We want a remote-controlled tracked mover for people who shuffle heavy trailers around yards, halls and driveways where a car can't get in. One person clips it under the trailer's nose and steers it while standing clear. We expect to sell about 1,000 a year. It's a premium product, so reliability comes before the last bit of cost.

It has to move a 4,500 kg trailer on firm, level ground, and some customers have ramps of up to 10%, so it should work there too. Nose weight is 300 kg in use and 450 kg at the very most. Loaded speed of at least 5 m/min is fine, since a move is usually no more than 15 m at a time. I'd like half an hour of running per charge, with a battery the owner can swap. Keep it under 45 kg so two people can lift it, and within 620 mm long and 540 mm wide. It must be able to turn to any heading under the nose, and cope with the trailer and the ground being up to 8 degrees out of line in any direction. It will get rained on, so IP54. If the operator lets go of the remote's keys, or the radio drops out, it must stop. The remote should fit one hand and run on cells any shop sells.

The trailer's bracket is fixed. Its seat is 295 mm above the ground. It takes a plate 6 mm thick and 72 mm wide, with a 13 mm hole at its centre and a rounded nose reaching 85 mm ahead of that. An 8 mm linch pin locks it 50 mm behind the centre.

**Design reasoning**

**What the trailer asks for**

I take rolling resistance as 3% of weight. A 4,500 kg trailer on the level then needs 4,500 × 9.81 × 0.03 = 1.3 kN. A 10% ramp adds 4.4 kN.

Grip sets the ceiling. With 300 kg on the nose and a 37.5 kg machine, the ground carries 3.3 kN, and at a friction of 0.8 that holds about 2.7 kN. More motor would only spin the belts, so I size the drive for 2.7 kN. A full-weight trailer then won't climb 10%, which stays open with the buyer.

**Getting the pull into the ground**

1. *Four gear motors, one inside each drum.* Each drum needs 2,700 × 0.0543 / 4 = 37 N m at the belt's cord radius.
   - Motors in the body lose. Two in line take 260 mm without their shafts, and the body is 94 mm wide inside. At the 540 mm width limit it would still be only 154 mm.
   - One motor per track would need 74 N m from a gearbox that peaks at 60 N m.

2. *The gearbox carries torque, not trailer weight.* The drum runs on a 65 × 85 mm bearing round a fixed sleeve and a 25 × 42 mm bearing in an outboard carrier.
   - If all the weight at 450 kg goes onto one pair of drums, each carries 2.4 kN. The bearings are rated 11.9 and 7 kN.
   - The small bearing floats 1.2 mm, so the large one alone takes steering thrust.
   - At the 60 N m current limit the 5 mm key presses on its hub with 8 kN over about 40 mm², or 200 MPa, so the hub is C45 steel.

3. *Rubber belts on aramid cord.* Each belt pulls 1.35 kN through 60 turns of 1 kN cord. One central row of 41 lugs drives it from 12 grooves in each drum. Eight acetal rollers per track carry the lower run. At 1.2 kN a roller bears 1,200 / (12.1 × 52) = 1.9 MPa on its axle.

4. *One bar tensions both ends of the rear drum.* Separate adjusters could set the drum askew. A bar with a 3 mm eccentric pin at each end moves sleeve and carrier alike, 3 mm each way, from one 8 mm hexagon outboard.

**Carrying the nose without tipping**

5. *The tower stands 100 mm ahead of the middle.* A forward pull at the swivel, 185 mm up, shifts the ground load back by 2,700 × 185 / 3,311 = 151 mm. With a central tower it would sit only 55 mm short of the rear axles. Moved forward, it lies 62 mm behind the middle.
   - The price is reverse. The rear lifts at (2,943 × 106 + 368 × 206) / 185 = 2.1 kN, so the controller holds reverse to 2 kN.
   - With only 100 kg on the nose it lifts at 1.0 kN. A pitch sensor then ends the move.

6. *A ball, not a plain pivot.* At 8 degrees of side slope a rigid pivot would hold one belt 282 × tan 8° = 40 mm off the ground. A 38 mm nickel-plated ball in a greased bronze seat turns all round and rocks 10 degrees. A collar keeps it in and ends the tilt.

7. *Tower steels follow the bending.* The neck takes 2,700 × 35 mm = 95 N m. Counting only the 21 mm round inside its spanner flats, that is 104 MPa in 42CrMo4.
   - The top plate is worse. The pull puts 297 N m into the bracket, and with the nose weight its front edge takes (297 + 2.943 × 50) / 0.135 = 3.3 kN. At 60 mm from the tube, on 72 × 6 mm, that is about 460 MPa.
   - S355 would bend and the bracket fixes the thickness, so the plate is 450 HB steel, which yields near 1,100 MPa. At 6 mm it needs no preheating, but welding softens it beside the tube.

**One box between the tracks**

8. *An extruded 6063-T6 body.* One section gives the battery rails, the tray ribs, the screw lands and a slot that holds the tower's base plate down. A welded box would need each of these added and aligned.

9. *Two 20 mm cross members join the tracks.* The tower stands 16 mm ahead of the front one, which so takes slightly more than the whole nose weight, 2.4 kN a side at 450 kg. If it works alone, 92 mm of lever gives 222 N m and 280 MPa standing still. Pulling in reverse adds to that, which leaves S355 too little, so the bars are 42CrMo4.

10. *Battery behind, controller ahead.* The 25.9 V, 10 Ah pack slides in from the rear onto a floating plug. The controller sits on an aluminium tray that leads heat into the body. Moulded caps close both ends, and the front one houses the aerial, which a metal cap would screen.

**Stopping**

11. *Relays that brake when released.* They reverse the motors, and short them when they drop out. A released key, a lost link or a dead battery therefore all brake. I leave out spring brakes, so the trailer's own handbrake parks it. On a slope a hand comes too late: at full weight a 10% ramp pushes with 4.4 − 1.3 = 3.1 kN, more than the belts grip. Before release the machine must get a sprung puller that sets that handbrake at every stop or loss of power, and lets it off for the next move. It has to sit above the swivel, or its line would wind up as the machine turns. Still to be worked out are the force and stroke that handbrake levers need, how it takes hold of them, and how power and the stop signal reach it past a swivel that turns without end. The model doesn't have it.

12. *Handset.* It is 134 × 62 × 29 mm, with four keys and two AA cells, sealed by a sponge cord and a beaded key mat.

**Torque at each drum**

| | N m |
|---|---|
| Level, 4,500 kg | 18 |
| Rated, for 3 minutes | 37 |
| Current limit | 60 |

**How the pieces are made**

- Body and drums: extruded, sawn and machined.
- Sleeves and carriers, 4,000 of each a year: die-cast A380, with bearing seats machined.
- Side plates, discs, keepers, base plate and top plate: laser-cut.
- Hubs, socket, ball plug, collar, cross members: turned.
- Caps, covers and handset shells: injection-moulded, with draft and even walls.
- Belts: cured over cord wound on a fabric facing.
- Bought: gear motors, bearings, battery, plugs, switch, charging socket, linch pin.

**Order of assembly**

1. Fit each motor in its sleeve, then its drum and snap ring.
2. Stand the axles and sleeves in the inner plate. Add keepers, spacers and slider.
3. Slide on the belt, then outer rollers, hubs and outer plate. Fit the tension bar and carriers.
4. Slide the tower's socket into the deck. Pass the cross members through and bolt on both tracks.
5. Lead the motor cables in through slit grommets and fit the side covers.
6. Slide in the tray and plug in the motors.
7. Plug in the front cap while it lies before the mouth, so its leads have a loop of slack. Screw on both caps.
8. Push in the battery and close its cover.
9. Lower the tower in and fit four retaining pins.

For service, belts are tensioned with only the side cover off. A fuse means taking off the front cap, which I accept.

**Check against the brief**

- 4,500 kg on the level: met on paper, 1.3 kN needed against 2.7 kN forward and 2.0 kN in reverse with 300 kg on the nose. With 100 kg on the nose both fall to about 1 kN, which is too little.
- 10% ramp: missed at full weight. 2.7 kN takes about 2 t up it. Full weight needs 5.7 / 0.8 = 7.1 kN on the ground, not 3.3 kN. That leaves nothing for a wet ramp, while 1.5 t takes 1,500 × 9.81 × 0.13 = 1.9 kN, a friction of 0.6. Will the buyer limit such ramps to 1.5 t trailers with 300 kg on the nose, pulled up forwards, or have a winch there?
- Nose weight 300 and 450 kg: to be tested. On paper the top plate sees 460 and about 530 MPa at 2.7 kN of pull. The better grip under 450 kg allows 3.8 kN, which would make it about 660 MPa, still below the unwelded plate's yield. What the softened strip beside the tube still yields at, and how many pulls its weld lasts, must be worked out before release.
- 5 m/min: to be tested. No-load speed is 7.5 m/min, and I expect 6 m/min loaded.
- 15 m moves: 2.5 minutes at 6 m/min, inside the motors' 3 minutes. To be tested with the speed.
- Half an hour: met on paper on the level. At 20 A or less the pack lasts the half hour, and a full-weight trailer takes about 21.6 × 18 / 37 = 10.5 A. The full 21.6 A, which the motors stand for only 3 minutes at a time, would empty it in 28 minutes. How long the motors stand 18 N m without a rest isn't shown; I need their maker's heating curve.
- Battery swap: met, with four screws and a pull tab.
- Size: met, 550 × 480 mm against 620 × 540 mm, and 553 mm long with the belts at full take-up. Mass: met, 37.5 kg against 45 kg.
- Any heading, 8 degrees: met, with 10 degrees. The weak spot lies beyond that. If the front hangs over an edge, the tower reaches its stop and takes 2,943 × 306 mm = 900 N m. By the sum in 7 that is 990 MPa in the neck, which may bend it, and 1,490 MPa at 450 kg, which will. So the machine must stay away from drops. The label on its deck says so, and names kerbs too; the manual must as well. A warning doesn't cure it: the tower must be made to stand this, or the buyer must say whether keeping off drops and kerbs will do.
- Bracket: met, with the face at 295 mm, and the 6 × 72 mm plate, 13 mm hole, 85 mm nose and 8 mm pin at 50 mm drawn as given.
- Stop on release or lost radio: to be tested on the level. On a slope shorted motors may only slow the trailer, so that part is missed, and stays so without the handbrake puller from 11.
- IP54: to be tested.
- One-hand remote on common cells: met, 62 × 29 mm across the grip, with two AA cells. Its range, for standing clear, is to be tested.
- Reliability: not shown. The brief names no life, so I must ask the buyer for one and run belts, gearboxes and motors to it.
- Cost: not costed.

design.py (build123d, millimetres) builds the pieces and their assembly, and ends with product, the parts list, where each made piece names the folder of its shop programs. Its other words: bodies: what moves as one, the first standing still; joins: how the copies of a body hold; joints: a tree, each at 0 in the pose drawn; stops: copies that meet at the end of a range; couples: gears, screws, belts and cables; rolls: how it runs on the floor; cables: drawn only; order: each copy with the way it comes from, and how far; show: about six seconds of the product at work; along: threaded on before the wire is fixed; carries: the load of its use; yearly: how many are made in a year; spec: the ratings, loads, sizes and flows of such a product; drives: what moves each axis; tools: tool points with their payload. Part 1 of 3:

FILE: design.py
import functools
import math

from build123d import *


SIDES = (1, -1)  # left and right track
ENDS = (-1, 1)  # front and rear
UP = (Align.CENTER, Align.CENTER, Align.MIN)
DOWN = (Align.CENTER, Align.CENTER, Align.MAX)
FAR = 120  # a cut that runs right through

# Belts
AXLE_Z = 69
DRUM_Y = 206
TRACK_X = 141
BELT_W = 146
BELT_R = 59  # over the carcass
# On each side of the lugs lies a band of aramid cord, 30 turns. It is wound on a facing of rubberised fabric, which the rollers run on,
# and rubber covers its back and both its edges. The turns are drawn as one band
CORD_R, CORD_D, CORD_W, CORD_AT = 54.3, 1, 40, 44
ARCH = 5  # rise of the upper run
TREAD_ROWS = 45
TREAD_H = 10
TREAD_FOOT, TREAD_TOP = 13.5, 9
TREAD_TAPER = 1
TREAD_BLOCKS = ((-72.8, -35), (-23, 12), (24, 72.8))  # across the belt; two rows in three are turned round
TREAD_START = 2.35  # pitches from the middle of the lower run
LUGS = 41  # one central row of drive lugs
LUG_W, LUG_H, LUG_FOOT, LUG_TOP = 46, 5.5, 12, 7
ROOT = 0.6  # how far blocks and lugs reach into the carcass

# Drums and discs
DRUM_R, DRUM_L, DRUM_BORE = 52.5, 148, 80
DRUM_X = TRACK_X - DRUM_L / 2
GROOVES, GROOVE_H, GROOVE_MOUTH, GROOVE_FLOOR = 12, 6, 14.5, 9
DISC_D, DISC_T = 125, 3
DISC_SCREWS, DISC_SCREW_R = 6, 47
DISC_TAP_L = 12
BIG_BEARING = (65, 85, 10)  # ISO 15 size 6813
SMALL_BEARING = (25, 42, 9)  # ISO 15 size 6905
DRUM_SEAT, SLEEVE_SEAT = BIG_BEARING[1] - 0.03, BIG_BEARING[0] + 0.01  # N7 and k5: this bearing is held both ways, and takes the thrust
CARRIER_SEAT, HUB_SEAT, END_FLOAT = SMALL_BEARING[1] + 0.02, SMALL_BEARING[0] + 0.01, 1.2  # G7 and k5: this one floats in its carrier
DRUM_SEAT_L = BIG_BEARING[2]  # the inner disc clamps the outer ring
SNAP_GROOVE, SNAP_SLOT, SNAP_LAND, SNAP_RING = 63.8, 1.6, 2.9, (2.3, 1.5)  # for a snap ring SW 65

# Gear motors, sleeves and hubs
GEARBOX_D, GEARBOX_L = 56, 62
MOTOR_D, MOTOR_L = 52, 68
PILOT_D, PILOT_L = 32, 3
FACE_SCREW_R = 22
SHAFT_D, SHAFT_L = 15, 33
KEY_W, KEY_L, KEY_SUNK, KEY_RISE, KEY_AT = 5, 25, 3, 2.3, 18.5  # DIN 6885 A
SLEEVE_L, SLEEVE_END = 137, 4
SLEEVE_BORE = (59.2, 56.6)  # at the mouth and at the end wall
SLEEVE_BODY = (64.4, 62.2)
COLLAR_D, COLLAR_L = 70, 7
# A sleeve stands in the inner plate on four pegs. Its keepers leave it free to rock, so it lines itself up with the hub's bearing
PEG, PEG_AT, PEG_L, PEG_EAR, PEG_PLAY = 9, (31, 15), 4.6, 6, 0.4
KEEPER_W, KEEPER_L, KEEPER_T = 12, 42, 3
SLEEVE_TAP_L, SLEEVE_SPARE = 8.1, 1.6
HUB_D, HUB_L = 30, 32
HUB_FLANGE_D, HUB_FLANGE_T, HUB_FLANGE_AT = 56, 5, 12
HUB_SCREWS, HUB_SCREW_R = 6, 21
CARRIER_R, CARRIER_T, CARRIER_H = 25.5, 6, 9.5
CARRIER_SPIGOT_D, CARRIER_SPIGOT_L = 48, 3
CARRIER_MOUTH = 37
CARRIER_TAIL, CARRIER_TAIL_W, CARRIER_WAIST, CARRIER_RIB = 88, 40, 46, (66, 5.5)
CARRIER_SCREW = (36, 12)

# Track frames
PLATE_T = 4
INNER_X, OUTER_X = 56, 220  # inboard faces of the side plates
SLEEVE_X = INNER_X + PLATE_T
GEARBOX_X = SLEEVE_X + SLEEVE_L - SLEEVE_END
HUB_X = DRUM_X + DRUM_L - HUB_FLANGE_AT - HUB_FLANGE_T
OUTSIDE_X = OUTER_X + PLATE_T
PLATE_R = 47
INNER_TOP, INNER_FULL = 50, 145
TAKE_UP = 3  # the rear drum slides so far each way
CROSS_D, CROSS_Y, CROSS_Z = 20, 84, 60
CROSS_SEAL = (19.6, 27, 6)  # bore, outside and thickness; squeezed to 5 between the body and the inner plate
SPACER, SPACER_Z = 16, 97.5
SLIDER_SCREW_Y, TIE_Y = 42, 112  # two spacers carry the slider, and two tie the plates together near the drums
SPACER_YS = (-TIE_Y, -SLIDER_SCREW_Y, SLIDER_SCREW_Y, TIE_Y)
END_TAP_L = 16
ROLLER_D, ROLLER_L, ROLLER_PLAY = 40, 52, 0.5
ROLLER_WALL, ROLLER_RIB, ROLLER_RIBS = 3, 2, 6
ROLLER_BORE, ROLLER_CORED, ROLLER_DRAFT = 12.1, 11.3, 0.6  # cored under size, then drilled and reamed straight: 1.9 MPa at 1.2 kN
ROLLER_YS = (-126, -42, 42, 126)
ROLLER_Z = AXLE_Z - DRUM_R + ROLLER_D / 2
ROLLER_XS = (SLEEVE_X + ROLLER_PLAY, OUTER_X - ROLLER_PLAY - ROLLER_L)
AXLE_D, AXLE_NOSE = 12, (8, 3.5)  # the four noses lead the outer plate on, and locate it
AXLE_HOLE, AXLE_PRESS, AXLE_SPIGOT_L = 8, 0.05, 3.8
CLIP_T, CLIP_GROOVE, CLIP_SLOT = 1, 11.5, 1.1  # DIN 471
CLIP_OFF = (OUTER_X - SLEEVE_X) / 2 - ROLLER_L - 2 * ROLLER_PLAY - CLIP_SLOT / 2  # from the middle of the axle
FRAME_X = (SLEEVE_X + OUTER_X) / 2
SLIDER_L, SLIDER_W, SLIDER_T, SLIDER_BEVEL = 140, 50, 15, 45
SLIDER_SINK = 15.5  # the screws' heads lie 1 mm below the face
# The tension bar has an eccentric pin at each end, so one spanner outboard moves both ends of the rear drum alike
BAR_D, BAR_Y, BAR_L, BAR_LEAD = 18, 130, OUTSIDE_X - INNER_X - 0.1, 0.8
BAR_PIN, BAR_PIN_L, BAR_HEX, BAR_HEX_L = 10, (4, 6), 8, 5.5
YOKE, YOKE_W, YOKE_END = BAR_PIN + 0.2, 28, 11
FRAME_SCREW_Y, FRAME_SCREW_Z, DRIVER_D = 148, 110, 12
LIP_SCREW_Y, LIP_SCREW_Z = 200, 28.5  # these hold the inner plate beside each drum
CABLE_Z, GROMMET_HOLE, PLUG_HOLE, MOTOR_CABLE = 57, 20, 22, 6  # the motors' plugs, 17 across corners, pass both holes
WINDOW_L, WINDOW_H = 120, 36

# Guide tabs and side covers
TAB_Y, TAB_TOP, TAB_T = 131, 146, 2
TAB_FLAT, TAB_WING, TAB_FLARE, TAB_BEND = 14, 3, 30, 8
TAB_BOTTOM, TAB_WING_FROM, TAB_SCREW_ZS = 88, 117, (96, 108)
COVER_X, COVER_R, COVER_H, COVER_STEP = OUTER_X, 51.5, 20, 7
COVER_DOME = ((43.5, COVER_STEP), (32, 15.5), (18, COVER_H))  # radius and height
COVER_RECESS_R, COVER_RECESS = 16.5, 1.2
COVER_SCREW = (100, 41.5)
COVER_WELL_D, COVER_COLLAR_H, COVER_FLOOR = 10, 10.5, 4.5
COVER_SEAT = OUTSIDE_X - COVER_X
POCKET_W, POCKET_H, POCKET_FROM = 36, 10, 41
WALL, DRAFT = 2.5, 1.5  # of the mouldings

# Body
BODY_L, BODY_X, BODY_T = 444, 51, 4
BODY_Z, DECK_Z = 35, 172
FOOT_TOP, FOOT_IN = 46, 45
LIP_Z = AXLE_Z - PLATE_R
SHOULDER_X = 54  # the wall steps out under the wings, and backs the caps' cheeks
SEAT_RIB = 10
WING_X, WING_Z, WING_T = 94.5, 146, 3
WING_ROOT, WING_DROP = 46, 22.5
FLUTES, FLUTE_D, FLUTE_DEEP, FLUTE_FROM, FLUTE_STEP = 7, 5, 0.6, 0.07, 0.085
CHANNEL_X, CHANNEL_Z, SLOT_X, SLOT_H = 38.5, 161, 45, 6.4
RAIL_X, RAIL_Z, RAIL_T, GUIDE_PLAY = 30, 77, 3, 0.5
GUIDE_Z, GUIDE_T = 91.5, 7  # the battery's side guides, whose front ends take the tray's screws
TRAY_RIB_X, TRAY_RIB_T, TRAY_LIFT = 44, 2, 0.4  # the tray slides under this rib
CAP_SCREW_X, CAP_SCREW_ZS, CAP_TAP_L = 52, (40, 153), 14
GASKET_T, GASKET_GAP = 1.5, 1.2
CAP_PAD, HATCH_PAD_D, PAD_PLAY = (9, 6.8), 7, 0.3  # the screws draw these pads down solid, and so set the gap
SEAL_RIB, SEAL_RIB_AT = (10, 1.8), (44.5, 159.2)  # carries the sealing line under the deck's slots
GASKET_WINDOW = (88, 40, 155)

# End caps; heights are above the ground, depths from the gasket
CAP_Y = BODY_L / 2 + GASKET_GAP
CAP_DEPTH, CAP_CREST, CAP_R, CAP_SWEEP = 37, 97, 135, 21  # its face falls away by CAP_SWEEP at 100 mm to the side
CAP_PROUD = 1
CAP_FLANGE_X, CAP_FLANGE_T = 55.5, 4
CAP_FLANGE_GAP = (46, 94)  # there is no flange between these heights, so a cap passes the sleeves' keepers and goes straight on
CAP_CHEEK, CAP_WAIST, CAP_WAIST_Z, CAP_SHOULDER = 53.5, 51.5, 104, 6
NOTCH_X, NOTCH_TOP = 47.5, 122  # in both sides of the front cap
CAP_WELL_D, CAP_POCKET = 11, (16, 18)
STRIP_T, STRIP_TOP = 7, 170
STRIP_SLOTS, STRIP_PITCH, STRIP_SLOT, STRIP_SLOT_Z = 5, 15.5, (13, 4.5), 164
PANEL_W, PANEL_H, PANEL_Z, PANEL_DEPTH, PANEL_LEAN = 74, 54, 124.5, 27.5, 11.5
SMILE_Z = (93, 85.5)
FILM_T = 0.5
BEZEL_W, BEZEL_H, BEZEL_PLAY = 2, 1, 0.3  # the frame round the panel
BULGE_R, BULGE_DEPTH, BULGE_TOP = 11.5, 28.7, 153.5
CHARGE_AT, BUTTON_AT, LAMP_AT = (-22, 13), (22, -12), (-22, -12)  # on the panel
PANEL_HOLE, LAMP_HOLE = 12.8, 3.1
DUST_CAP_D, STRAP_W, STRAP_FOLD, STRAP_TOP, TETHER_D, TETHER_T = 12.5, 5.5, 10, 5.7, 17, 1
FLUTE_ZS, CAP_FLUTE = (48.5, 63.5, 78.5), (78, 6, 0.7)
AERIAL_D, AERIAL_L, AERIAL_Z, AERIAL_DEPTH, CRADLE_Z = 5.5, 22, 126, 20.7, 143
HATCH_W, HATCH_H, HATCH_Z, HATCH_SEAT = 81, 85, 105, 14
HATCH_SCREW, HATCH_WELL_D, HATCH_FLOOR, HATCH_RIB_X = (28, 36), 8.5, 3, 20
INSERT_D, INSERT_L, INSERT_HOLE, INSERT_HOLE_L = 6.5, 8, 5.8, 10

# Battery and controller
PACK_W, PACK_H, PACK_L = 72, 56, 220
PACK_Y = CAP_Y + HATCH_SEAT + GASKET_GAP - PACK_L
PLUG_W, PLUG_H, PLUG_L, PLUG_BACK, PLUG_SCREW_X, PLUG_FLANGE = 22, 11, 20, 9, 19, (48, 16, 2.6)
PLUG_FLOAT, PLUG_POST, PLUG_LEAD = 1, 3, 1.5  # it floats on two posts, and its lead-in and the pack's find each other
DETENT, DETENT_AT = (0.6, 4, 6), 14  # height, length and width of the plug's two catches
BUFFER, BUFFER_BELOW = (40, 10, 8), 17  # foam, squeezed by a quarter, keeps the pack against the cover
TRAY_T, TRAY_BEND, TRAY_X, TRAY_LEAD = 2, 2, 46, 20
TRAY_FRONT, TRAY_REAR = -196, PACK_Y - 0.75 * BUFFER[2]
TRAY_UPRIGHT = (70, 42)
TRAY_EAR_XS, TRAY_EAR_H, TRAY_SCREW_X, TRAY_TAP_L = (30, 43.5), 19, 40, 8
BOARD_W, BOARD_L, BOARD_T, BOARD_Y, BOARD_LIFT = 80, 180, 1.6, -104, 5
BOARD_SCREW_X, BOARD_SCREW_YS = 36, (-86, -22, 86)
BOARD_Z = RAIL_Z + TRAY_T + BOARD_LIFT
SWITCH_YS = (0, 16)  # on the board: the rows of the low and the high MOSFETs
MOTOR_PLUG_XS, MOTOR_PLUG_H = (25, 11), 5  # for the front and the rear motors, at the board's front edge
MOTOR_PLUG_PEG, MOTOR_PLUG_Y = 3, -83.6
BATTERY_PLUG_YS, CHARGE_PLUG_AT, PANEL_PLUG_AT, AERIAL_PLUG_AT = (-60, -74), (-30.5, -57), (31, -58), (14, -46)
PAD_SIZE = (70, 12, 6)  # squeezed to the board's lift
BATTERY_LEAD, CABLE_BEND, LOOM_Z = 5, 18, 112
CONNECTOR, CONNECTOR_Y = (10, 35, 11), 142  # the rear motors plug in here, under the battery
# The front cap plugs in under the ceiling, just inside the mouth. Its leads lie in a loop, so it can be laid in front of the machine first
PANEL_CONNECTOR, AERIAL_CONNECTOR, POLE_PITCH, AERIAL_CONNECTOR_X, MOUTH_CONNECTOR_Y = (20, 30, 8), (8, 30, 8), 3, 17, -200
LOOP_YS, LOOP_BEND, PIGTAIL_X = (-190, -130), 7, 26

# Socket and tower
TOWER_Y = -100
BASE_L, BASE_W, BASE_T = 126, 89, 6
DECK_SCREW, DECK_FIT = (42.5, 28.5), 4.3
DECK_PORT_X, DECK_TAP_L = 38, 10.5  # the deck's screws end blind in a rib, so no rain follows them in
LABEL, LABEL_Y = (72, 52, 0.2), -193  # the rating label, on the deck ahead of the base plate
SOCKET_Z = CHANNEL_Z + BASE_T
SOCKET_D, SOCKET_BORE, SOCKET_H = 60, 50, 45
SOCKET_FILLET = 4  # the weld's fillet is turned on the socket
VENT_D, VENT_GROOVE = 6, 2  # the room under the ball breathes through the base plate, and along its underside to the rear
PIN_Z, PIN_D, PIN_L, PIN_SINK, PIN_BELOW = 205, 8, 8, 9, 0.3
# The tower stands on a greased ball, so the machine rocks under it. A pull of 2.7 kN bends the neck with 95 N m,
# and leaves through the top plate into the trailer's bracket with 297 N m
BALL_D, BALL_PLAY, BALL_AT, BALL_TILT = 38, 0.1, 15, 10
TOWER_Z = SOCKET_Z + 3
BALL_Z = TOWER_Z + BALL_AT
BUSH_L, GREASE_D, DRAIN_D = 24, 22, 4
# A collar in the socket's mouth keeps the ball in and ends its tilt: the plug's cone lies against its bore along 14 mm, and it
# bears on the socket's wall. The four pins only hold it down
STOP_BORE, STOP_PLAY, STOP_Z, STOP_L, STOP_MOUTH, STOP_LEAD = 33, 0.15, 192.5, 19, 2, 1
STOP_SEAT, STOP_LIFT, STOP_GROOVE = 27, 0.2, (42.8, 8.4)  # the angle of its seat and its gap to the ball; the root and width of its groove
SEAL_BORE, SEAL_CORD, SEAL_AT, SEAL_GROOVE = 37, 2, 2, 2.7  # the O-ring lies so far above the ball's centre
NECK_D, NECK_PLAY, NECK_FLATS, NECK_FLATS_L, NECK_TOP, NECK_FILLET = 24, 0.06, 21, 8, 50, 3
NECK_PILOT_L = 22  # the plain neck runs on into the foot and takes the bending; the thread only draws it home
STUD_D, STUD_PITCH, STUD_L, STUD_RELIEF = 16, 1.5, 16, (13.7, 3)
TUBE_D, TUBE_T, TUBE_L = 50, 4, 57
TOWER_FOOT_H, TOWER_SPIGOT_L, LOCK_Z = 12, 12, 5
TOWER_BOSS_D, WEEP_D, WEEP_R = 28, 3, 17.5
BEAD = (0.8, 3)  # the weld's bead is turned on the foot
TOP_Z, TOP_T, TOP_W = 289, 6, 72  # the full pull bends its nose with 460 MPa, so it is of quenched plate that yields at 1100
TOP_NOSE, NOSE_R, TOP_STRAIGHT, TOP_REAR, TOP_HOLE = 85, 22, 15, 32, 13
EYE_Y, EYE_R, EYE_HOLE = 50, 12, 8.5
LUG_Z, LUG_T, LUG_HALF, LUG_FROM, LUG_REAR = 274.5, 5, 27, 8, 30
TOP_WELD, LUG_WELD, LUG_WELD_ARC = 6, 4, 120  # the legs of the fillets under both plates
LINCH_D, LINCH_L, LINCH_HEAD, LINCH_TALL, LINCH_RING, LINCH_WIRE = 8, 42, 12.5, 10, 48, 3.4  # DIN 11023

# Handset
HAND_AT, HAND_LEAN = (-139, -293.2), 25
HAND_WALL = 2
HAND_FRONT = ((0, 67, 31), (7, 66.7, 30.7), (14, 59, 27.5))  # height, half length and half width
HAND_BACK = ((0, 67, 31), (9, 66.6, 30.6), (15, 60, 27))
HAND_BOW, HAND_CORNER = 6, 4
HAND_MIDDLE, HAND_STEP, HAND_BAND = 103, 0.4, 2.5
FACE_L, FACE_W, FACE_SUNK = 99, 47, 2
FACE_Z = HAND_FRONT[-1][0] - FACE_SUNK
KEY_GRID, KEY_D, KEY_PROUD = (57, 25), 13.5, 1  # the keys stay below the rim
GAUGE, GAUGE_Y = (20, 5.5), -12.5
HAND_SCREW, HAND_BOSS_D, HAND_PILOT, HAND_WELL_D, HAND_HEAD_Z = (90, 42), 6, 2.1, 5.6, -5.7
# The front's tongue squeezes a sponge cord by a third in a groove of the back's rim, and a bead on the keypad shuts off the keys' holes
HAND_RIM, HAND_LIP, HAND_CORD, HAND_GROOVE_H, TONGUE_W, TONGUE_H, MAT_BEAD = 3.4, 0.9, 1.5, 2, 0.95, 1, (0.8, 0.4)
HAND_BOARD, HAND_BOARD_Z, HAND_PADS_X, HAND_PADS_Y = (100, 52), 3.4, 44, 2.1
MAT, MAT_T, SWITCH_H, PLUNGER_D = (80, 46), 1, 5.3, 3.5
HOLDER, CELL_D, CELL_L, CELL_BAY, CELL_PITCH = (58, 32, 15), 14.3, 50.3, 14.6, 15.4  # for two IEC LR6 cells
CELL_LOOP_X, CELL_LOOP_Y, CELL_LEAD_BEND = 11, 20, 4  # the slack of the holder's leads

CLEAR = {3: 3.4, 4: 4.5, 5: 5.5, 6: 6.6, 8: 9}  # ISO 273 clearance holes
PITCH = {3: 0.5, 4: 0.7, 5: 0.8, 6: 1, 8: 1.25}
SPARE = 3  # pitches of drilled hole under a thread
SINK = 2.24  # ISO 10642 countersink, times the screw
STANDOFF_HOLE = 4.2


def polar(radius, angle):
    return radius * math.cos(math.radians(angle)), radius * math.sin(math.radians(angle))


def corners(x, y):
    return [(a * x, b * y) for a in (1, -1) for b in (1, -1)]


def slope(angle):
    return math.tan(math.radians(angle))


DISC_HOLES = [polar(DISC_SCREW_R, 360 * (k / DISC_SCREWS + 0.5 / GROOVES)) for k in range(DISC_SCREWS)]
HUB_HOLES = [polar(HUB_SCREW_R, 45 + 360 * k / HUB_SCREWS) for k in range(HUB_SCREWS)]
FACE_HOLES = corners(*polar(FACE_SCREW_R, 45))
PEGS = corners(*PEG_AT)
CAP_HOLES = [(s * CAP_SCREW_X, z) for z in CAP_SCREW_ZS for s in SIDES]
HATCH_HOLES = [(x, HATCH_Z + y) for x, y in corners(*HATCH_SCREW)]
PANEL = Plane((0, PANEL_Z, PANEL_DEPTH), x_dir=(1, 0, 0), z_dir=(0, *reversed(polar(1, PANEL_LEAN))))


def section(*points):
    """Half the section of a round piece, as (radius, height), for a revolve about Z."""
    with BuildSketch(Plane.XZ) as half:
        Polygon(*points, align=None)
    return half.sketch


def tapped(places, d, thread, way=(0, 0, -1), spare=SPARE):
    """Blind tapped holes: the thread, then the tap drill with its point."""
    core, deep = (d - PITCH[d]) / 2, thread + spare * PITCH[d]
    with BuildPart() as hole:
        revolve(section((0, 0), (d / 2, 0), (d / 2, thread), (core, thread), (core, deep), (0, deep + 0.6 * core)), Axis.Z)
    return [Plane(place, z_dir=way).location * hole.part for place in places]


# ---------------------------------------------------------------- belts and drums

ARCH_R = (DRUM_Y**2 + ARCH**2) / (2 * ARCH)
ARCH_ANGLE = math.degrees(math.asin(DRUM_Y / ARCH_R))
CORD_L = 2 * DRUM_Y + 2 * math.pi * CORD_R + 2 * ARCH_R * math.radians(ARCH_ANGLE)


def loop(radius):
    """The belt's line at that radius from the drums, from the middle of the lower run."""
    x, y = polar(radius, 90 - ARCH_ANGLE)
    with BuildLine() as line:
        Line((0, -radius), (DRUM_Y, -radius))
        ThreePointArc((DRUM_Y, -radius), (DRUM_Y + radius, 0), (DRUM_Y + x, y))
        ThreePointArc((DRUM_Y + x, y), (0, radius + ARCH), (-DRUM_Y - x, y))
        ThreePointArc((-DRUM_Y - x, y), (-DRUM_Y - radius, 0), (-DRUM_Y, -radius))
        Line((-DRUM_Y, -radius), (0, -radius))
    return line.wire()


def on_cord(run):
    """The place so far along the cords: X across the belt, Z out of it."""
    run %= CORD_L
    way, run = (1, run) if run <= CORD_L / 2 else (-1, CORD_L - run)
    wrap = CORD_R * math.radians(180 - ARCH_ANGLE)
    if run <= DRUM_Y:
        centre, radius, angle = (run, 0), CORD_R, -90
    elif run <= DRUM_Y + wrap:
        centre, radius, angle = (DRUM_Y, 0), CORD_R, math.degrees((run - DRUM_Y) / CORD_R) - 90
    else:
        centre, radius, angle = (0, ARCH - ARCH_R), ARCH_R + CORD_R, 90 - math.degrees((CORD_L / 2 - run) / (ARCH_R + CORD_R))
    x, y = polar(1, angle)
    return Plane((way * (centre[0] + radius * x), centre[1] + radius * y, 0), x_dir=(0, 0, 1), z_dir=(way * x, y, 0)).location


def block(left, right, foot, top, start, end):
    with BuildPart() as lug:
        for height, inset, long in ((start, 0, foot), (end, TREAD_TAPER, top)):
            with BuildSketch(Plane.XY.offset(height)):
                with Locations(((left + right) / 2, 0)):
                    Rectangle(right - left - 2 * inset, long)
        loft(ruled=True)
    return lug.part


def endless_band(inner, outer, wide):
    with BuildPart() as band:
        with BuildSketch():
            make_face(loop(outer).edges())
            make_face(loop(inner).edges(), mode=Mode.SUBTRACT)
        extrude(amount=wide / 2, both=True)
    return band.part


def make_belt_cord():
    return endless_band(CORD_R - CORD_D / 2, CORD_R + CORD_D / 2, CORD_W)


def make_belt_facing():
    return endless_band(DRUM_R, CORD_R - CORD_D / 2, CORD_W)


def belt_inserts():
    """Both facings with their cords, as they lie in the belt."""
    with BuildPart() as inserts:
        with Locations(*[(0, 0, s * CORD_AT) for s in SIDES]):
            add(endless_band(DRUM_R, CORD_R + CORD_D / 2, CORD_W))
    return inserts.part


def make_belt():
    skin = BELT_R - CORD_R
    blocks = [block(a, b, TREAD_FOOT, TREAD_TOP, skin - ROOT, skin + TREAD_H) for a, b in TREAD_BLOCKS]
    lug = block(-LUG_W / 2, LUG_W / 2, LUG_FOOT, LUG_TOP, DRUM_R - CORD_R + ROOT, DRUM_R - CORD_R - LUG_H)
    rows = [on_cord((k + TREAD_START) * CORD_L / TREAD_ROWS) * Rot(0, 0, 0 if k % 3 == 0 else 180) for k in range(TREAD_ROWS)]
    with BuildPart() as belt:
        add(endless_band(DRUM_R, BELT_R, BELT_W))
        add([row * one for row in rows for one in blocks] + [on_cord(k * CORD_L / LUGS) * lug for k in range(LUGS)])
        add(belt_inserts(), mode=Mode.SUBTRACT)
    return belt.part


def drum_section():
    with BuildSketch() as profile:
        Circle(DRUM_R)
        with PolarLocations(0, GROOVES):
            Polygon((DRUM_R - GROOVE_H, -GROOVE_FLOOR / 2), (DRUM_R, -GROOVE_MOUTH / 2), (DRUM_R, GROOVE_MOUTH / 2),
                    (DRUM_R - GROOVE_H, GROOVE_FLOOR / 2), align=None, mode=Mode.SUBTRACT)
        fillet(profile.vertices(), 1)
        Circle(DRUM_BORE / 2, mode=Mode.SUBTRACT)
    return profile.sketch


def make_drum():
    seat = DRUM_SEAT / 2
    with BuildPart() as drum:
        extrude(drum_section(), amount=DRUM_L)
        revolve(section((0, 0), (seat + 0.5, 0), (seat, 0.5), (seat, DRUM_SEAT_L), (0, DRUM_SEAT_L)), Axis.Z, mode=Mode.SUBTRACT)
        add(tapped([(x, y, 0) for x, y in DISC_HOLES], 4, DISC_TAP_L, (0, 0, 1)), mode=Mode.SUBTRACT)
        add(tapped([(x, y, DRUM_L) for x, y in DISC_HOLES], 4, DISC_TAP_L), mode=Mode.SUBTRACT)
    return drum.part


def disc(bore):
    with BuildPart() as plate:
        with BuildSketch():
            Circle(DISC_D / 2)
            Circle(bore / 2, mode=Mode.SUBTRACT)
        extrude(amount=DISC_T)
        with Locations(*[(x, y, DISC_T) for x, y in DISC_HOLES]):
            CounterSinkHole(CLEAR[4] / 2, SINK * 4 / 2, counter_sink_angle=90)
    return plate.part


def make_inner_disc():
    with BuildPart() as plate:
        add(disc(DRUM_BORE + 1))
    return plate.part


def make_outer_disc():
    with BuildPart() as plate:
        add(disc(HUB_D + 0.2))
        with Locations(*[(x, y, DISC_T) for x, y in HUB_HOLES]):
            CounterSinkHole(CLEAR[4] / 2, SINK * 4 / 2, counter_sink_angle=90)
    return plate.part


HUB_SHOULDER = HUB_L - SMALL_BEARING[2]
HUB_PROFILE = [(HUB_D / 2 - 0.5, 0), (HUB_D / 2, 0.5), (HUB_D / 2, HUB_FLANGE_AT), (HUB_FLANGE_D / 2, HUB_FLANGE_AT),
               (HUB_FLANGE_D / 2, HUB_FLANGE_AT + HUB_FLANGE_T), (HUB_D / 2, HUB_FLANGE_AT + HUB_FLANGE_T), (HUB_D / 2, HUB_SHOULDER - 0.5),
               (HUB_D / 2 - 0.5, HUB_SHOULDER), (HUB_SEAT / 2, HUB_SHOULDER), (HUB_SEAT / 2, HUB_L - 0.5), (HUB_SEAT / 2 - 0.5, HUB_L)]


def make_drive_hub():
    with BuildPart() as hub:
        revolve(section((SHAFT_D / 2, 0.5), (SHAFT_D / 2 + 0.5, 0), *HUB_PROFILE, (SHAFT_D / 2, HUB_L)), Axis.Z)
        with BuildSketch():  # keyway to DIN 6885
            Rectangle(SHAFT_D / 2 + KEY_RISE, KEY_W, align=(Align.MIN, Align.CENTER))
        extrude(amount=HUB_L, mode=Mode.SUBTRACT)
        with Locations(*HUB_HOLES):
            Hole(4 / 2)
    return hub.part


SNAP_AT = COLLAR_L + BIG_BEARING[2]
SLEEVE_SEAT_TOP = SNAP_AT + SNAP_SLOT + SNAP_LAND


def sleeve_casting(stock=0.0):
    """The sleeve without its groove and its screw holes; stock is left on the bearing seat and in the pilot bore."""
    seat, inside, pilot = SLEEVE_SEAT / 2, SLEEVE_L - SLEEVE_END, PILOT_D / 2 - stock
    lead = [(seat + stock, SLEEVE_SEAT_TOP + 1)] if stock else [(seat, SLEEVE_SEAT_TOP + 0.5)]
    with BuildPart() as sleeve:
        revolve(section((0, 0), (COLLAR_D / 2, 0), (COLLAR_D / 2 - COLLAR_L * slope(DRAFT), COLLAR_L + stock), (seat + 1.7 * stock, COLLAR_L + stock), *lead,
                        (SLEEVE_BODY[0] / 2, SLEEVE_SEAT_TOP + 1.5), (SLEEVE_BODY[1] / 2, SLEEVE_L - 2), (SLEEVE_BODY[1] / 2 - 2, SLEEVE_L), (0, SLEEVE_L)), Axis.Z)
        with BuildSketch() as pegs:
            with Locations(*PEGS):
                RectangleRounded(PEG, PEG, 2)
        extrude(pegs.sketch, amount=PEG_EAR, taper=DRAFT)
        extrude(pegs.sketch, amount=-PEG_L, taper=DRAFT)
        revolve(section((0, -PEG_L), (SLEEVE_BORE[0] / 2 + PEG_L * slope(DRAFT), -PEG_L), (SLEEVE_BORE[0] / 2, 0), (SLEEVE_BORE[1] / 2, inside - 1),
                        (SLEEVE_BORE[1] / 2 - 1, inside), (pilot, inside), (pilot - stock / 2, SLEEVE_L), (0, SLEEVE_L)), Axis.Z, mode=Mode.SUBTRACT)
    return sleeve.part


def make_motor_sleeve():
    with BuildPart() as sleeve:
        add(sleeve_casting())
        with BuildSketch(Plane.XZ):
            with Locations((SNAP_GROOVE / 2, SNAP_AT)):
                Rectangle(2, SNAP_SLOT, align=Align.MIN)
        revolve(axis=Axis.Z, mode=Mode.SUBTRACT)
        with Locations(*[(x, y, SLEEVE_L) for x, y in FACE_HOLES]):
            Cylinder(CLEAR[5] / 2, SLEEVE_END, align=DOWN, mode=Mode.SUBTRACT)
        add(tapped([(x, y, -PEG_L) for x, y in PEGS], 4, SLEEVE_TAP_L, (0, 0, 1), SLEEVE_SPARE), mode=Mode.SUBTRACT)
    return sleeve.part


KEEPER_HOLES = [(0, s * PEG_AT[1]) for s in SIDES]
LINK_L = DRUM_Y - PEG_AT[0] - BAR_Y


def yoke(x):
    """The slot that a pin of the tension bar works in."""
    with BuildSketch() as slot:
        with Locations((x, 0)):
            SlotCenterToCenter(2 * TAKE_UP, YOKE, rotation=90)
    return slot.sketch


def make_keeper():
    with BuildPart() as keeper:
        with BuildSketch():
            RectangleRounded(KEEPER_W, KEEPER_L, 3)
        extrude(amount=KEEPER_T)
        with Locations(*[(x, y, KEEPER_T) for x, y in KEEPER_HOLES]):
            CounterSinkHole(CLEAR[4] / 2, SINK * 4 / 2, counter_sink_angle=90)
    return keeper.part


def make_tension_link():
    """A keeper with a tail, by which the tension bar pushes the rear sleeve."""
    with BuildPart() as link:
        with BuildSketch() as flat:
            Rectangle(KEEPER_W, KEEPER_L)
            Rectangle(LINK_L + YOKE_END, YOKE_W, align=(Align.MIN, Align.CENTER))
            fillet(flat.vertices(), 3)
            add(yoke(LINK_L), mode=Mode.SUBTRACT)
        extrude(amount=KEEPER_T)
        with Locations(*[(x, y, KEEPER_T) for x, y in KEEPER_HOLES]):
            CounterSinkHole(CLEAR[4] / 2, SINK * 4 / 2, counter_sink_angle=90)
    return link.part


CARRIER_SHOULDER = SMALL_BEARING[2] - CARRIER_SPIGOT_L + END_FLOAT


def carrier_casting(stock=0.0):
    seat = CARRIER_SEAT / 2 - stock
    lead = [(seat, -CARRIER_SPIGOT_L)] if stock else [(seat + 0.5, -CARRIER_SPIGOT_L), (seat, 0.5 - CARRIER_SPIGOT_L)]
    edge = [(0, CARRIER_TAIL_W / 2), (-CARRIER_WAIST, CARRIER_TAIL_W / 2), (-CARRIER_TAIL, YOKE_W / 2 - 1)]
    with BuildPart() as carrier:
        with BuildSketch() as tail:
            Polygon(*edge, *[(x, -y) for x, y in reversed(edge)], align=None)
            fillet([v for v in tail.vertices() if v.X < 0], 7)
        extrude(amount=CARRIER_T, taper=2 * DRAFT)
        with BuildSketch():
            Rectangle(*CARRIER_RIB, align=(Align.MAX, Align.CENTER))
        extrude(amount=CARRIER_H, taper=DRAFT)
        Cone(CARRIER_R, CARRIER_R - CARRIER_H * slope(2 * DRAFT), CARRIER_H, align=UP)
        Cone(CARRIER_SPIGOT_D / 2 - CARRIER_SPIGOT_L * slope(2 * DRAFT), CARRIER_SPIGOT_D / 2, CARRIER_SPIGOT_L, align=DOWN)
        revolve(section((0, -CARRIER_SPIGOT_L), *lead, (seat - stock, CARRIER_SHOULDER - stock), (CARRIER_MOUTH / 2, CARRIER_SHOULDER - stock),
                        (CARRIER_MOUTH / 2 + 0.3, CARRIER_H), (0, CARRIER_H)), Axis.Z, mode=Mode.SUBTRACT)
        with BuildSketch():
            with Locations(*[(-CARRIER_SCREW[0], s * CARRIER_SCREW[1]) for s in SIDES]):
                SlotCenterToCenter(2 * TAKE_UP, CLEAR[5])
            add(yoke(BAR_Y - DRUM_Y))
        extrude(amount=CARRIER_T, taper=-DRAFT, mode=Mode.SUBTRACT)
    return carrier.part


def make_bearing_carrier():
    with BuildPart() as carrier:
        add(carrier_casting())
    return carrier.part


# ---------------------------------------------------------------- track frames
# The side plates have their origin midway between the drums: X to the rear, Y up.

AXLE_HOLES = [(y, ROLLER_Z - AXLE_Z) for y in ROLLER_YS]
SPACER_HOLES = [(y, SPACER_Z - AXLE_Z) for y in SPACER_YS]
CROSS_HOLES = [(e * CROSS_Y, CROSS_Z - AXLE_Z) for e in ENDS]
FRAME_HOLES = [(e * FRAME_SCREW_Y, FRAME_SCREW_Z - AXLE_Z) for e in ENDS]
LIP_HOLES = [(e * LIP_SCREW_Y, LIP_SCREW_Z - AXLE_Z) for e in ENDS]
OUTER_TAPS = {4: corners(*COVER_SCREW) + [(e * TAB_Y, z - AXLE_Z) for e in ENDS for z in TAB_SCREW_ZS], 5: corners(DRUM_Y - CARRIER_SCREW[0], CARRIER_SCREW[1])}


def frame_holes():
    """What both side plates have: a window, and holes for the spacers and the tension bar."""
    with BuildSketch() as holes:
        SlotOverall(WINDOW_L, WINDOW_H)
        with Locations(*SPACER_HOLES):
            Circle(CLEAR[8] / 2)
        with Locations((BAR_Y, 0)):
            Circle(BAR_D / 2 + 0.1)
    return holes.sketch


def inner_plate_outline():
    with BuildSketch() as flat:
        Polygon((-DRUM_Y, 0), (DRUM_Y, 0), (DRUM_Y, PLATE_R), (INNER_FULL, INNER_TOP), (-INNER_FULL, INNER_TOP), (-DRUM_Y, PLATE_R), align=None)
        SlotCenterToCenter(2 * DRUM_Y, 2 * PLATE_R)
        add(frame_holes(), mode=Mode.SUBTRACT)
        with Locations(*CROSS_HOLES):
            Circle(CROSS_D / 2 + 0.15, mode=Mode.SUBTRACT)
        with Locations(*FRAME_HOLES):
            Circle(CLEAR[6] / 2, mode=Mode.SUBTRACT)
        with Locations(*[(e * DRUM_Y, CABLE_Z - AXLE_Z) for e in ENDS]):
            Circle(PLUG_HOLE / 2, mode=Mode.SUBTRACT)
        for e, slide in zip(ENDS, (0, 2 * TAKE_UP)):
            with Locations(*[(x + e * DRUM_Y, y) for x, y in PEGS]):
                RectangleRounded(PEG + PEG_PLAY + slide, PEG + PEG_PLAY, 1.5, mode=Mode.SUBTRACT)
    return flat.sketch


def make_inner_plate():
    with BuildPart() as plate:
        extrude(inner_plate_outline(), amount=PLATE_T)
        with Locations(*AXLE_HOLES):
            Hole(AXLE_HOLE / 2)
        with Locations(*LIP_HOLES):
            Hole(6 / 2)
    return plate.part


def outer_plate_outline():
    with BuildSketch() as flat:
        SlotCenterToCenter(2 * DRUM_Y, 2 * PLATE_R)
        add(frame_holes(), mode=Mode.SUBTRACT)
        with Locations(*AXLE_HOLES):
            Circle(AXLE_D / 2 + 0.1, mode=Mode.SUBTRACT)
        with Locations(*CROSS_HOLES):
            Circle(CLEAR[8] / 2, mode=Mode.SUBTRACT)
        with Locations(*[(x, y + DRIVER_D / 2) for x, y in FRAME_HOLES]):  # the driver reaches the frame screws through these
            SlotCenterToCenter(DRIVER_D, DRIVER_D, rotation=90, mode=Mode.SUBTRACT)
        with Locations((-DRUM_Y, 0)):
            Circle(CARRIER_SPIGOT_D / 2 + 0.15, mode=Mode.SUBTRACT)
        with Locations((DRUM_Y, 0)):
            SlotCenterToCenter(2 * TAKE_UP, CARRIER_SPIGOT_D + 0.3, mode=Mode.SUBTRACT)
    return flat.sketch


def make_outer_plate():
    with BuildPart() as plate:
        extrude(outer_plate_outline(), amount=PLATE_T)
        for d, places in OUTER_TAPS.items():
            with Locations(*places):
                Hole(d / 2)
    return plate.part


def make_cross_member():
    with BuildPart() as bar:
        Cylinder(CROSS_D / 2, 2 * OUTER_X)
        chamfer(bar.edges().filter_by(GeomType.CIRCLE), 1)
        for s in SIDES:
            add(tapped([(0, 0, s * OUTER_X)], 8, END_TAP_L, (0, 0, -s)), mode=Mode.SUBTRACT)
    return bar.part


def make_cross_seal():
    with BuildPart() as seal:
        with BuildSketch():
            Circle(CROSS_SEAL[1] / 2)
            Circle(CROSS_SEAL[0] / 2, mode=Mode.SUBTRACT)
        extrude(amount=CROSS_SEAL[2])
    return seal.part


def make_spacer():
    half = (OUTER_X - SLEEVE_X) / 2
    with BuildPart() as bar:
        Box(SPACER, SPACER, 2 * half)
        for s in SIDES:
            add(tapped([(0, 0, s * half)], 8, END_TAP_L, (0, 0, -s)), mode=Mode.SUBTRACT)
        Cylinder(6 / 2, SPACER, rotation=(90, 0, 0), mode=Mode.SUBTRACT)  # for the slider
    return bar.part


def make_tension_bar():
    with BuildPart() as bar:
        Cylinder(BAR_D / 2, BAR_L, align=UP)
        chamfer(bar.edges().filter_by(GeomType.CIRCLE), BAR_LEAD)
        with Locations((0, TAKE_UP, -BAR_PIN_L[0])):
            Cylinder(BAR_PIN / 2, BAR_L + sum(BAR_PIN_L), align=UP)
        chamfer(bar.edges().sort_by(Axis.Z)[0], 0.5)
        with BuildSketch(Plane.XY.offset(BAR_L + BAR_PIN_L[1])):
            with Locations((0, TAKE_UP)):
                RegularPolygon(BAR_HEX / 2, 6, major_radius=False)
        extrude(amount=BAR_HEX_L)
    return bar.part


def make_slider():
    with BuildPart() as slider:
        with BuildSketch(Plane.XZ):
            Trapezoid(SLIDER_L, SLIDER_T, SLIDER_BEVEL, align=(Align.CENTER, Align.MIN))
        extrude(amount=SLIDER_W / 2, both=True)
        with Locations(*[(e * SLIDER_SCREW_Y, 0, SLIDER_T) for e in ENDS]):
            CounterSinkHole(CLEAR[6] / 2, SLIDER_SINK / 2, counter_sink_angle=90)
    return slider.part


AXLE_HALF = (OUTER_X - SLEEVE_X) / 2
AXLE_SPIGOT_R = (AXLE_HOLE + AXLE_PRESS) / 2
AXLE_FOOT = [(AXLE_SPIGOT_R - 0.4, -AXLE_HALF - AXLE_SPIGOT_L), (AXLE_SPIGOT_R, 0.4 - AXLE_HALF - AXLE_SPIGOT_L), (AXLE_SPIGOT_R, -AXLE_HALF),
             (AXLE_D / 2 - 0.3, -AXLE_HALF), (AXLE_D / 2, 0.3 - AXLE_HALF)]
AXLE_TIP = [(AXLE_NOSE[0] / 2, AXLE_HALF + PLATE_T + AXLE_NOSE[1]), (AXLE_D / 2, AXLE_HALF + PLATE_T)]


def make_roller_axle():
    with BuildPart() as axle:
        revolve(section((0, AXLE_FOOT[0][1]), *AXLE_FOOT, *reversed(AXLE_TIP), (0, AXLE_TIP[0][1])), Axis.Z)
        with BuildSketch(Plane.XZ):  # grooves to DIN 471
            with Locations(*[(CLIP_GROOVE / 2, s * CLIP_OFF) for s in SIDES]):
                Rectangle(1, CLIP_SLOT, align=(Align.MIN, Align.CENTER))
        revolve(axis=Axis.Z, mode=Mode.SUBTRACT)
    return axle.part


def roller_moulding():
    half, bore = ROLLER_L / 2, ROLLER_CORED / 2
    lean = half * slope(ROLLER_DRAFT)
    with BuildPart() as roller:
        revolve(section((bore, 0), (ROLLER_D / 2, 0), (ROLLER_D / 2 - lean, half - 0.6), (ROLLER_D / 2 - lean - 0.6, half), (bore + lean, half)), Axis.Z)
        with BuildSketch(Plane.XY.offset(half)) as pockets:
            Circle(ROLLER_D / 2 - ROLLER_WALL)
            Circle(ROLLER_BORE / 2 + ROLLER_WALL, mode=Mode.SUBTRACT)
            with PolarLocations(ROLLER_D / 4, ROLLER_RIBS):
                Rectangle(ROLLER_D / 2, ROLLER_RIB, mode=Mode.SUBTRACT)
            fillet(pockets.vertices(), 1)
        extrude(amount=ROLLER_RIB / 2 - half, taper=ROLLER_DRAFT, mode=Mode.SUBTRACT)
        mirror(about=Plane.XY)
    return roller.part


def make_roller():
    with BuildPart() as roller:
        add(roller_moulding())
        Hole(ROLLER_BORE / 2)
    return roller.part

def make_guide_tab():
    """Z outboard from the face toward the belt, Y up from the ground."""
    inner, outer = TAB_BEND, TAB_BEND + TAB_T
    bend = (TAB_FLAT / 2, outer)
    arc = lambda radius, angle: (bend[0] + polar(radius, angle - 90)[0], bend[1] + polar(radius, angle - 90)[1])
    tip = lambda radius: tuple(a + b for a, b in zip(arc(radius, TAB_FLARE), polar(TAB_WING, TAB_FLARE)))
    with BuildPart() as tab:
        with BuildSketch(Plane.XZ.offset(-TAB_TOP)):
            with BuildLine():
                for radius in (inner, outer):
                    ThreePointArc(arc(radius, 0), arc(radius, TAB_FLARE / 2), arc(radius, TAB_FLARE))
                Polyline(arc(inner, TAB_FLARE), tip(inner), tip(outer), arc(outer, TAB_FLARE))
                Line(arc(inner, 0), arc(outer, 0))
            make_face()
            mirror(about=Plane.YZ)
        extrude(amount=TAB_TOP - TAB_WING_FROM, dir=(0, -1, 0))
        with BuildSketch():
            with Locations((0, TAB_BOTTOM)):
                Rectangle(TAB_FLAT, TAB_TOP - TAB_BOTTOM, align=(Align.CENTER, Align.MIN))
            with Locations(*[(0, z) for z in TAB_SCREW_ZS]):
                Circle(CLEAR[4] / 2, mode=Mode.SUBTRACT)
        extrude(amount=TAB_T)
    return tab.part


def cover_form(wall):
    """The side cover's outside (wall 0), or the room that lies so far inside it."""
    rim, top = COVER_R - wall, COVER_H - COVER_RECESS - wall
    dome = [(r - share * wall, z - (1 - share**2) ** 0.5 * wall) for (r, z), share in zip(COVER_DOME, (0.35, 0.45, 0.2))]
    recess = [(COVER_RECESS_R + wall / 10, dome[2][1]), (COVER_RECESS_R - COVER_RECESS, top)]
    with BuildPart() as form:
        with BuildSketch(Plane.YZ.offset(DRUM_Y)) as half:
            with BuildLine():
                Polyline(dome[2], *recess, (0, top), (0, 0), (rim, 0), (rim - COVER_STEP * slope(DRAFT), dome[0][1]), dome[0])
                ThreePointArc(*dome)
            make_face()
            fillet(half.vertices().sort_by(Axis.X)[-2], 3 - wall * 0.8)
        revolve(half.sketch, Axis((DRUM_Y, 0, 0), (0, 0, -1)), 90)
        extrude(half.sketch, amount=DRUM_Y, dir=(-1, 0, 0))
        mirror(about=Plane.XZ)
        mirror(about=Plane.YZ)
    return form.part


def cover_pockets(wall):
    """The boxes in the rim that the guide tabs stand in; their rooms open upward."""
    with BuildPart() as pockets:
        with BuildSketch():
            with Locations(*[(e * TAB_Y, POCKET_FROM) for e in ENDS]):
                Rectangle(POCKET_W - 2 * wall, COVER_R - POCKET_FROM + 0.6 + wall, align=(Align.CENTER, Align.MIN))
        extrude(amount=POCKET_H - wall, taper=DRAFT)
    return pockets.part


def cover_room(wall):
    with BuildPart() as room:
        add(cover_form(wall))
        add(cover_pockets(wall))
        with Locations(*[(x, y, COVER_SEAT + WALL - wall) for x, y in corners(*COVER_SCREW)]):
            Cone(COVER_WELL_D / 2 + 0.7 * wall, COVER_WELL_D / 2 + 0.7 * wall + COVER_H * slope(DRAFT), COVER_H, align=UP, mode=Mode.SUBTRACT)
    return room.part


def make_side_cover():
    with BuildPart() as cover:
        add(cover_form(0))
        add(cover_pockets(0))
        with Locations(*[(x, y, COVER_SEAT) for x, y in corners(*COVER_SCREW)]):
            Cone(COVER_WELL_D / 2 + 1.7, COVER_WELL_D / 2 + 1.5, COVER_COLLAR_H - COVER_SEAT, align=UP)
        add(cover_room(WALL), mode=Mode.SUBTRACT)
        with Locations(*[(x, y, COVER_SEAT + COVER_FLOOR) for x, y in corners(*COVER_SCREW)]):
            Cone(COVER_WELL_D / 2, COVER_WELL_D / 2 + COVER_H * slope(DRAFT), COVER_H, align=UP, mode=Mode.SUBTRACT)
            Hole(CLEAR[4] / 2)
    return cover.part


# ---------------------------------------------------------------- body and caps
# Their X is across the machine, Y up from the ground, Z along the machine.

INSIDE_X = BODY_X - BODY_T
CEILING_Z = CHANNEL_Z - BODY_T
DECK_HOLES = [(x, TOWER_Y + y) for x, y in corners(*DECK_SCREW)]
SIDE_HOLES = [(e * CROSS_Y, CROSS_Z, CROSS_D + 0.2) for e in ENDS] + [(e * DRUM_Y, CABLE_Z, GROMMET_HOLE) for e in ENDS]


def wing_arc(out=0.0, reach=WING_X):
    """Three points of the wing's top, from the tip to the root, so far outside it."""
    radius = ((WING_X - WING_ROOT) ** 2 + WING_DROP**2) / (2 * WING_DROP)
    tip = math.degrees(math.asin((reach - WING_ROOT) / (radius + out)))
    return [(WING_ROOT + x, DECK_Z - radius + y) for x, y in (polar(radius + out, 90 - angle) for angle in (tip, tip / 2, 0))]


def body_section():
    tip, mid, root = wing_arc()
    rib, guide, keeper = SEAT_RIB / 2, PACK_W / 2 + GUIDE_PLAY, RAIL_Z + PACK_H + GUIDE_PLAY
    port, upper = (CAP_SCREW_X + 5, CAP_SCREW_ZS[1] + 5), SHOULDER_X - BODY_T
    ledge = lambda wall, x, z, thick: [(wall, z), (x, z), (x, z + thick), (wall, z + thick)]
    with BuildSketch() as profile:
        with BuildLine():
            Polyline(root, (CHANNEL_X, DECK_Z), (CHANNEL_X, CHANNEL_Z + SLOT_H), (SLOT_X, CHANNEL_Z + SLOT_H), (SLOT_X, CHANNEL_Z), (0, CHANNEL_Z),
                     (0, BODY_Z), (INNER_X - BODY_T, BODY_Z), (INNER_X - BODY_T, LIP_Z), (INNER_X, LIP_Z), (INNER_X, FOOT_TOP), (BODY_X, FOOT_TOP),
                     (BODY_X, FRAME_SCREW_Z - rib), (INNER_X, FRAME_SCREW_Z - rib), (INNER_X, FRAME_SCREW_Z + rib), (SHOULDER_X, FRAME_SCREW_Z + rib),
                     (SHOULDER_X, WING_Z), (WING_X, WING_Z), tip)
            top = ThreePointArc(tip, mid, root)
        make_face()
        with BuildLine():  # the room, with the battery's rails, guides and keepers
            Polyline((0, BODY_Z + BODY_T), (FOOT_IN, BODY_Z + BODY_T), (INSIDE_X, BODY_Z + BODY_T + 2),
                     *ledge(INSIDE_X, RAIL_X, RAIL_Z - RAIL_T, RAIL_T), *ledge(INSIDE_X, TRAY_RIB_X, RAIL_Z + TRAY_T + TRAY_LIFT, TRAY_RIB_T),
                     *ledge(INSIDE_X, guide, GUIDE_Z - GUIDE_T / 2, GUIDE_T), (INSIDE_X, FRAME_SCREW_Z + rib), (upper, FRAME_SCREW_Z + rib + BODY_T),
                     *ledge(upper, RAIL_X, keeper, RAIL_T),
                     (upper, WING_Z), (DECK_PORT_X, WING_Z), (DECK_PORT_X, CEILING_Z), (0, CEILING_Z), close=True)
        make_face(mode=Mode.SUBTRACT)
        with BuildLine():  # the hollow in the wing
            cell = [top.position_at(u) + top.tangent_at(u).rotate(Axis.Z, 90) * (WING_T + 0.3) for u in (0.15, 0.55, 0.95)]
            ThreePointArc(*cell)
            Polyline(cell[2], (cell[2].X, port[1] + 2), (port[0] - 2, port[1]), (port[0], port[1] - 2), (port[0], WING_Z + WING_T),
                     (cell[0].X, WING_Z + WING_T), cell[0])
        make_face(mode=Mode.SUBTRACT)
        fillet([v for v in profile.vertices() if v.X > 1 and (Vector(v) - Vector(root)).length > 0.1], 0.6)
        along = [FLUTE_FROM + k * FLUTE_STEP for k in range(FLUTES)]
        with Locations(*[top.position_at(u) + top.tangent_at(u).rotate(Axis.Z, -90) * (FLUTE_D / 2 - FLUTE_DEEP) for u in along]):
            Circle(FLUTE_D / 2, mode=Mode.SUBTRACT)
        mirror(about=Plane.YZ)
    return profile.sketch


def make_body():
    with BuildPart() as body:
        extrude(body_section(), amount=BODY_L / 2, both=True)
        for y, z, d in SIDE_HOLES:
            with Locations((0, z, -y)):
                Cylinder(d / 2, 2 * INNER_X, rotation=(0, 90, 0), mode=Mode.SUBTRACT)
        with Locations(*[(0, FRAME_SCREW_Z, e * FRAME_SCREW_Y) for e in ENDS]):
            Cylinder(6 / 2, 2 * INNER_X, rotation=(0, 90, 0), mode=Mode.SUBTRACT)
        with Locations(*[(0, LIP_SCREW_Z, e * LIP_SCREW_Y) for e in ENDS]):
            Cylinder(CLEAR[6] / 2, 2 * INNER_X, rotation=(0, 90, 0), mode=Mode.SUBTRACT)
        add(tapped([(s * TRAY_SCREW_X, GUIDE_Z, BODY_L / 2) for s in SIDES], 3, TRAY_TAP_L), mode=Mode.SUBTRACT)
        with Locations(*[(x, DECK_Z, -y) for x, y in DECK_HOLES]):
            Cylinder(DECK_FIT / 2, DECK_Z - CHANNEL_Z - 1, rotation=(-90, 0, 0), align=DOWN, mode=Mode.SUBTRACT)
        add(tapped([(x, CHANNEL_Z, -y) for x, y in DECK_HOLES], 4, DECK_TAP_L, (0, -1, 0)), mode=Mode.SUBTRACT)
        for e in ENDS:
            add(tapped([(x, z, e * BODY_L / 2) for x, z in CAP_HOLES], 4, CAP_TAP_L, (0, 0, -e)), mode=Mode.SUBTRACT)
    return body.part


@functools.cache
def cap_dome(wall):
    """All that lies so far behind the caps' doubly curved face."""
    crest, axis = CAP_DEPTH - wall, CAP_DEPTH - CAP_R
    with BuildPart() as dome:
        with BuildSketch(Plane.XZ.offset(-CAP_CREST)):
            with BuildLine():
                Bezier((-100, crest - CAP_SWEEP), (0, crest + CAP_SWEEP), (100, crest - CAP_SWEEP))
                Polyline((100, crest - CAP_SWEEP), (100, axis), (-100, axis), (-100, crest - CAP_SWEEP))
            make_face()
        revolve(axis=Axis((0, CAP_CREST, axis), (1, 0, 0)), revolution_arc=140)
    return dome.part.rotate(Axis((0, CAP_CREST, axis), (1, 0, 0)), -70)


def cap_outline(front, wall):
    tip, mid, root = wing_arc(CAP_PROUD - wall, WING_X + CAP_PROUD - 1.8 * wall)
    under, bottom, ledge = WING_Z - CAP_PROUD + wall, BODY_Z + 2 + wall, CHANNEL_Z - 0.5 - wall
    low, high = CAP_WAIST_Z - 0.3 * wall, (NOTCH_TOP if front else CAP_WAIST_Z) + 0.4 * wall
    side = [(CAP_WAIST, low), (NOTCH_X, low + CAP_SHOULDER), (NOTCH_X, high)] if front else [(CAP_WAIST, high)]
    with BuildSketch() as outline:
        with BuildLine():
            Polyline(root, (CHANNEL_X + wall, root[1]), (CHANNEL_X + wall, ledge), (0, ledge), (0, bottom), (CAP_WAIST - wall, bottom),
                     *[(x - wall, z) for x, z in side], (CAP_CHEEK - wall, high + CAP_SHOULDER), (CAP_CHEEK - wall, under), (tip[0], under), tip)
            ThreePointArc(tip, mid, root)
        make_face()
        fillet([v for v in outline.vertices() if v.X > 1 and v.Y < under - 1], 5 - wall)
        fillet([v for v in outline.vertices() if v.X > 1 and v.Y > under - 1 and abs(v.X - root[0]) > 0.1], 2.2 - 0.5 * wall)
        mirror(about=Plane.YZ)
    return outline.sketch


def cap_form(front, wall):
    """The plain cap (wall 0), or the room that lies so far inside it."""
    with BuildPart() as form:
        extrude(cap_outline(front, wall), amount=CAP_DEPTH + 1, dir=(0, 0, 1), taper=1)
        add(cap_dome(wall), mode=Mode.INTERSECT)
        if wall:
            with Locations(*CAP_HOLES):
                Cone(CAP_WELL_D / 2 + 0.9 * wall, CAP_WELL_D / 2 + 0.9 * wall + CAP_DEPTH * slope(1), CAP_DEPTH, align=UP, mode=Mode.SUBTRACT)
            with BuildSketch():
                with Locations(*[(s * SEAL_RIB_AT[0], SEAL_RIB_AT[1]) for s in SIDES]):
                    Rectangle(SEAL_RIB[0], SEAL_RIB[1] * wall / WALL)
            extrude(amount=CAP_DEPTH, taper=-0.6, mode=Mode.SUBTRACT)
    return form.part


def cap_blank(front):
    """What both caps have outside: the flange, the slotted strip, the flutes, and the pockets and wells of the screws."""
    with BuildPart() as flutes:
        with BuildSketch():
            with Locations(*[(0, z) for z in FLUTE_ZS[: 3 if front else 1]]):
                RectangleRounded(*CAP_FLUTE[:2], 1.5)
            with Locations(*CAP_HOLES[2:]):
                RectangleRounded(*CAP_POCKET, 5)
        extrude(amount=CAP_DEPTH + 1)
        add(cap_dome(CAP_FLUTE[2]), mode=Mode.SUBTRACT)
    with BuildPart() as cap:
        add(cap_form(front, 0))
        fillet([edge for face in cap.faces().filter_by(GeomType.REVOLUTION) for edge in face.edges()], 1.2)
        with BuildSketch():
            for low, high in ((BODY_Z, CAP_FLANGE_GAP[0]), (CAP_FLANGE_GAP[1], WING_Z + 5)):
                with Locations((0, low)):
                    RectangleRounded(2 * CAP_FLANGE_X, high - low, 3, align=(Align.CENTER, Align.MIN))
        extrude(amount=CAP_FLANGE_T, taper=DRAFT)
        with BuildSketch():
            with Locations((0, CHANNEL_Z - 2)):
                Rectangle(2 * CHANNEL_X + 2, STRIP_TOP - CHANNEL_Z + 2, align=(Align.CENTER, Align.MIN))
        extrude(amount=STRIP_T, taper=2 * DRAFT)
        with BuildSketch():
            with Locations((0, STRIP_SLOT_Z)):
                with GridLocations(STRIP_PITCH, 0, STRIP_SLOTS, 1):
                    RectangleRounded(*STRIP_SLOT, 0.8)
        extrude(amount=STRIP_T, taper=-DRAFT, mode=Mode.SUBTRACT)
        add(flutes.part, mode=Mode.SUBTRACT)
        with Locations(*[(x, z, CAP_FLANGE_T) for x, z in CAP_HOLES]):
            Cone(CAP_WELL_D / 2, CAP_WELL_D / 2 + CAP_DEPTH * slope(1), CAP_DEPTH, align=UP, mode=Mode.SUBTRACT)
        with BuildSketch():
            with Locations(*CAP_HOLES):
                SlotOverall(*CAP_PAD, rotation=90)
        extrude(amount=-GASKET_GAP)
        with Locations(*[(x, z, -GASKET_GAP) for x, z in CAP_HOLES]):
            Cylinder(CLEAR[4] / 2, CAP_FLANGE_T + GASKET_GAP, align=UP, mode=Mode.SUBTRACT)
    return cap.part


def bulge(wall):
    """The aerial's housing, an upright barrel that the leaning panel cuts to a point."""
    with BuildPart() as barrel:
        with BuildSketch(Plane.XZ.offset(-CAP_CREST)):
            with Locations((0, BULGE_DEPTH - BULGE_R)):
                Circle(BULGE_R - wall)
        extrude(amount=FAR, dir=(0, 1, 0))
        split(bisect_by=Plane((0, BULGE_TOP - wall, BULGE_DEPTH), z_dir=(0, 1, slope(3 * DRAFT))), keep=Keep.BOTTOM)
        fillet(barrel.faces().sort_by(Axis.Y)[-1].edges(), 3 - 0.8 * wall)
    return barrel.part


def panel_recess(wall):
    half, top = PANEL_W / 2 + BEZEL_W + wall, PANEL_Z + PANEL_H / 2 + BEZEL_W - 0.5 + wall
    with BuildPart() as recess:
        with BuildSketch():
            with BuildLine():
                Polyline((half, SMILE_Z[0] - wall), (half, top), (-half, top), (-half, SMILE_Z[0] - wall))
                ThreePointArc((-half, SMILE_Z[0] - wall), (0, SMILE_Z[1] - wall), (half, SMILE_Z[0] - wall))
            make_face()
        extrude(amount=CAP_DEPTH + 2, dir=(0, 0, 1), taper=-1)
        split(bisect_by=PANEL.offset(-wall), keep=Keep.TOP)
    return recess.part


def on_panel(place, depth=0.0):
    return PANEL.from_local_coords((*place, depth))


def front_room(wall):
    with BuildPart() as room:
        add(cap_form(True, wall))
        add(panel_recess(wall), mode=Mode.SUBTRACT)
        add(bulge(wall))
    return room.part
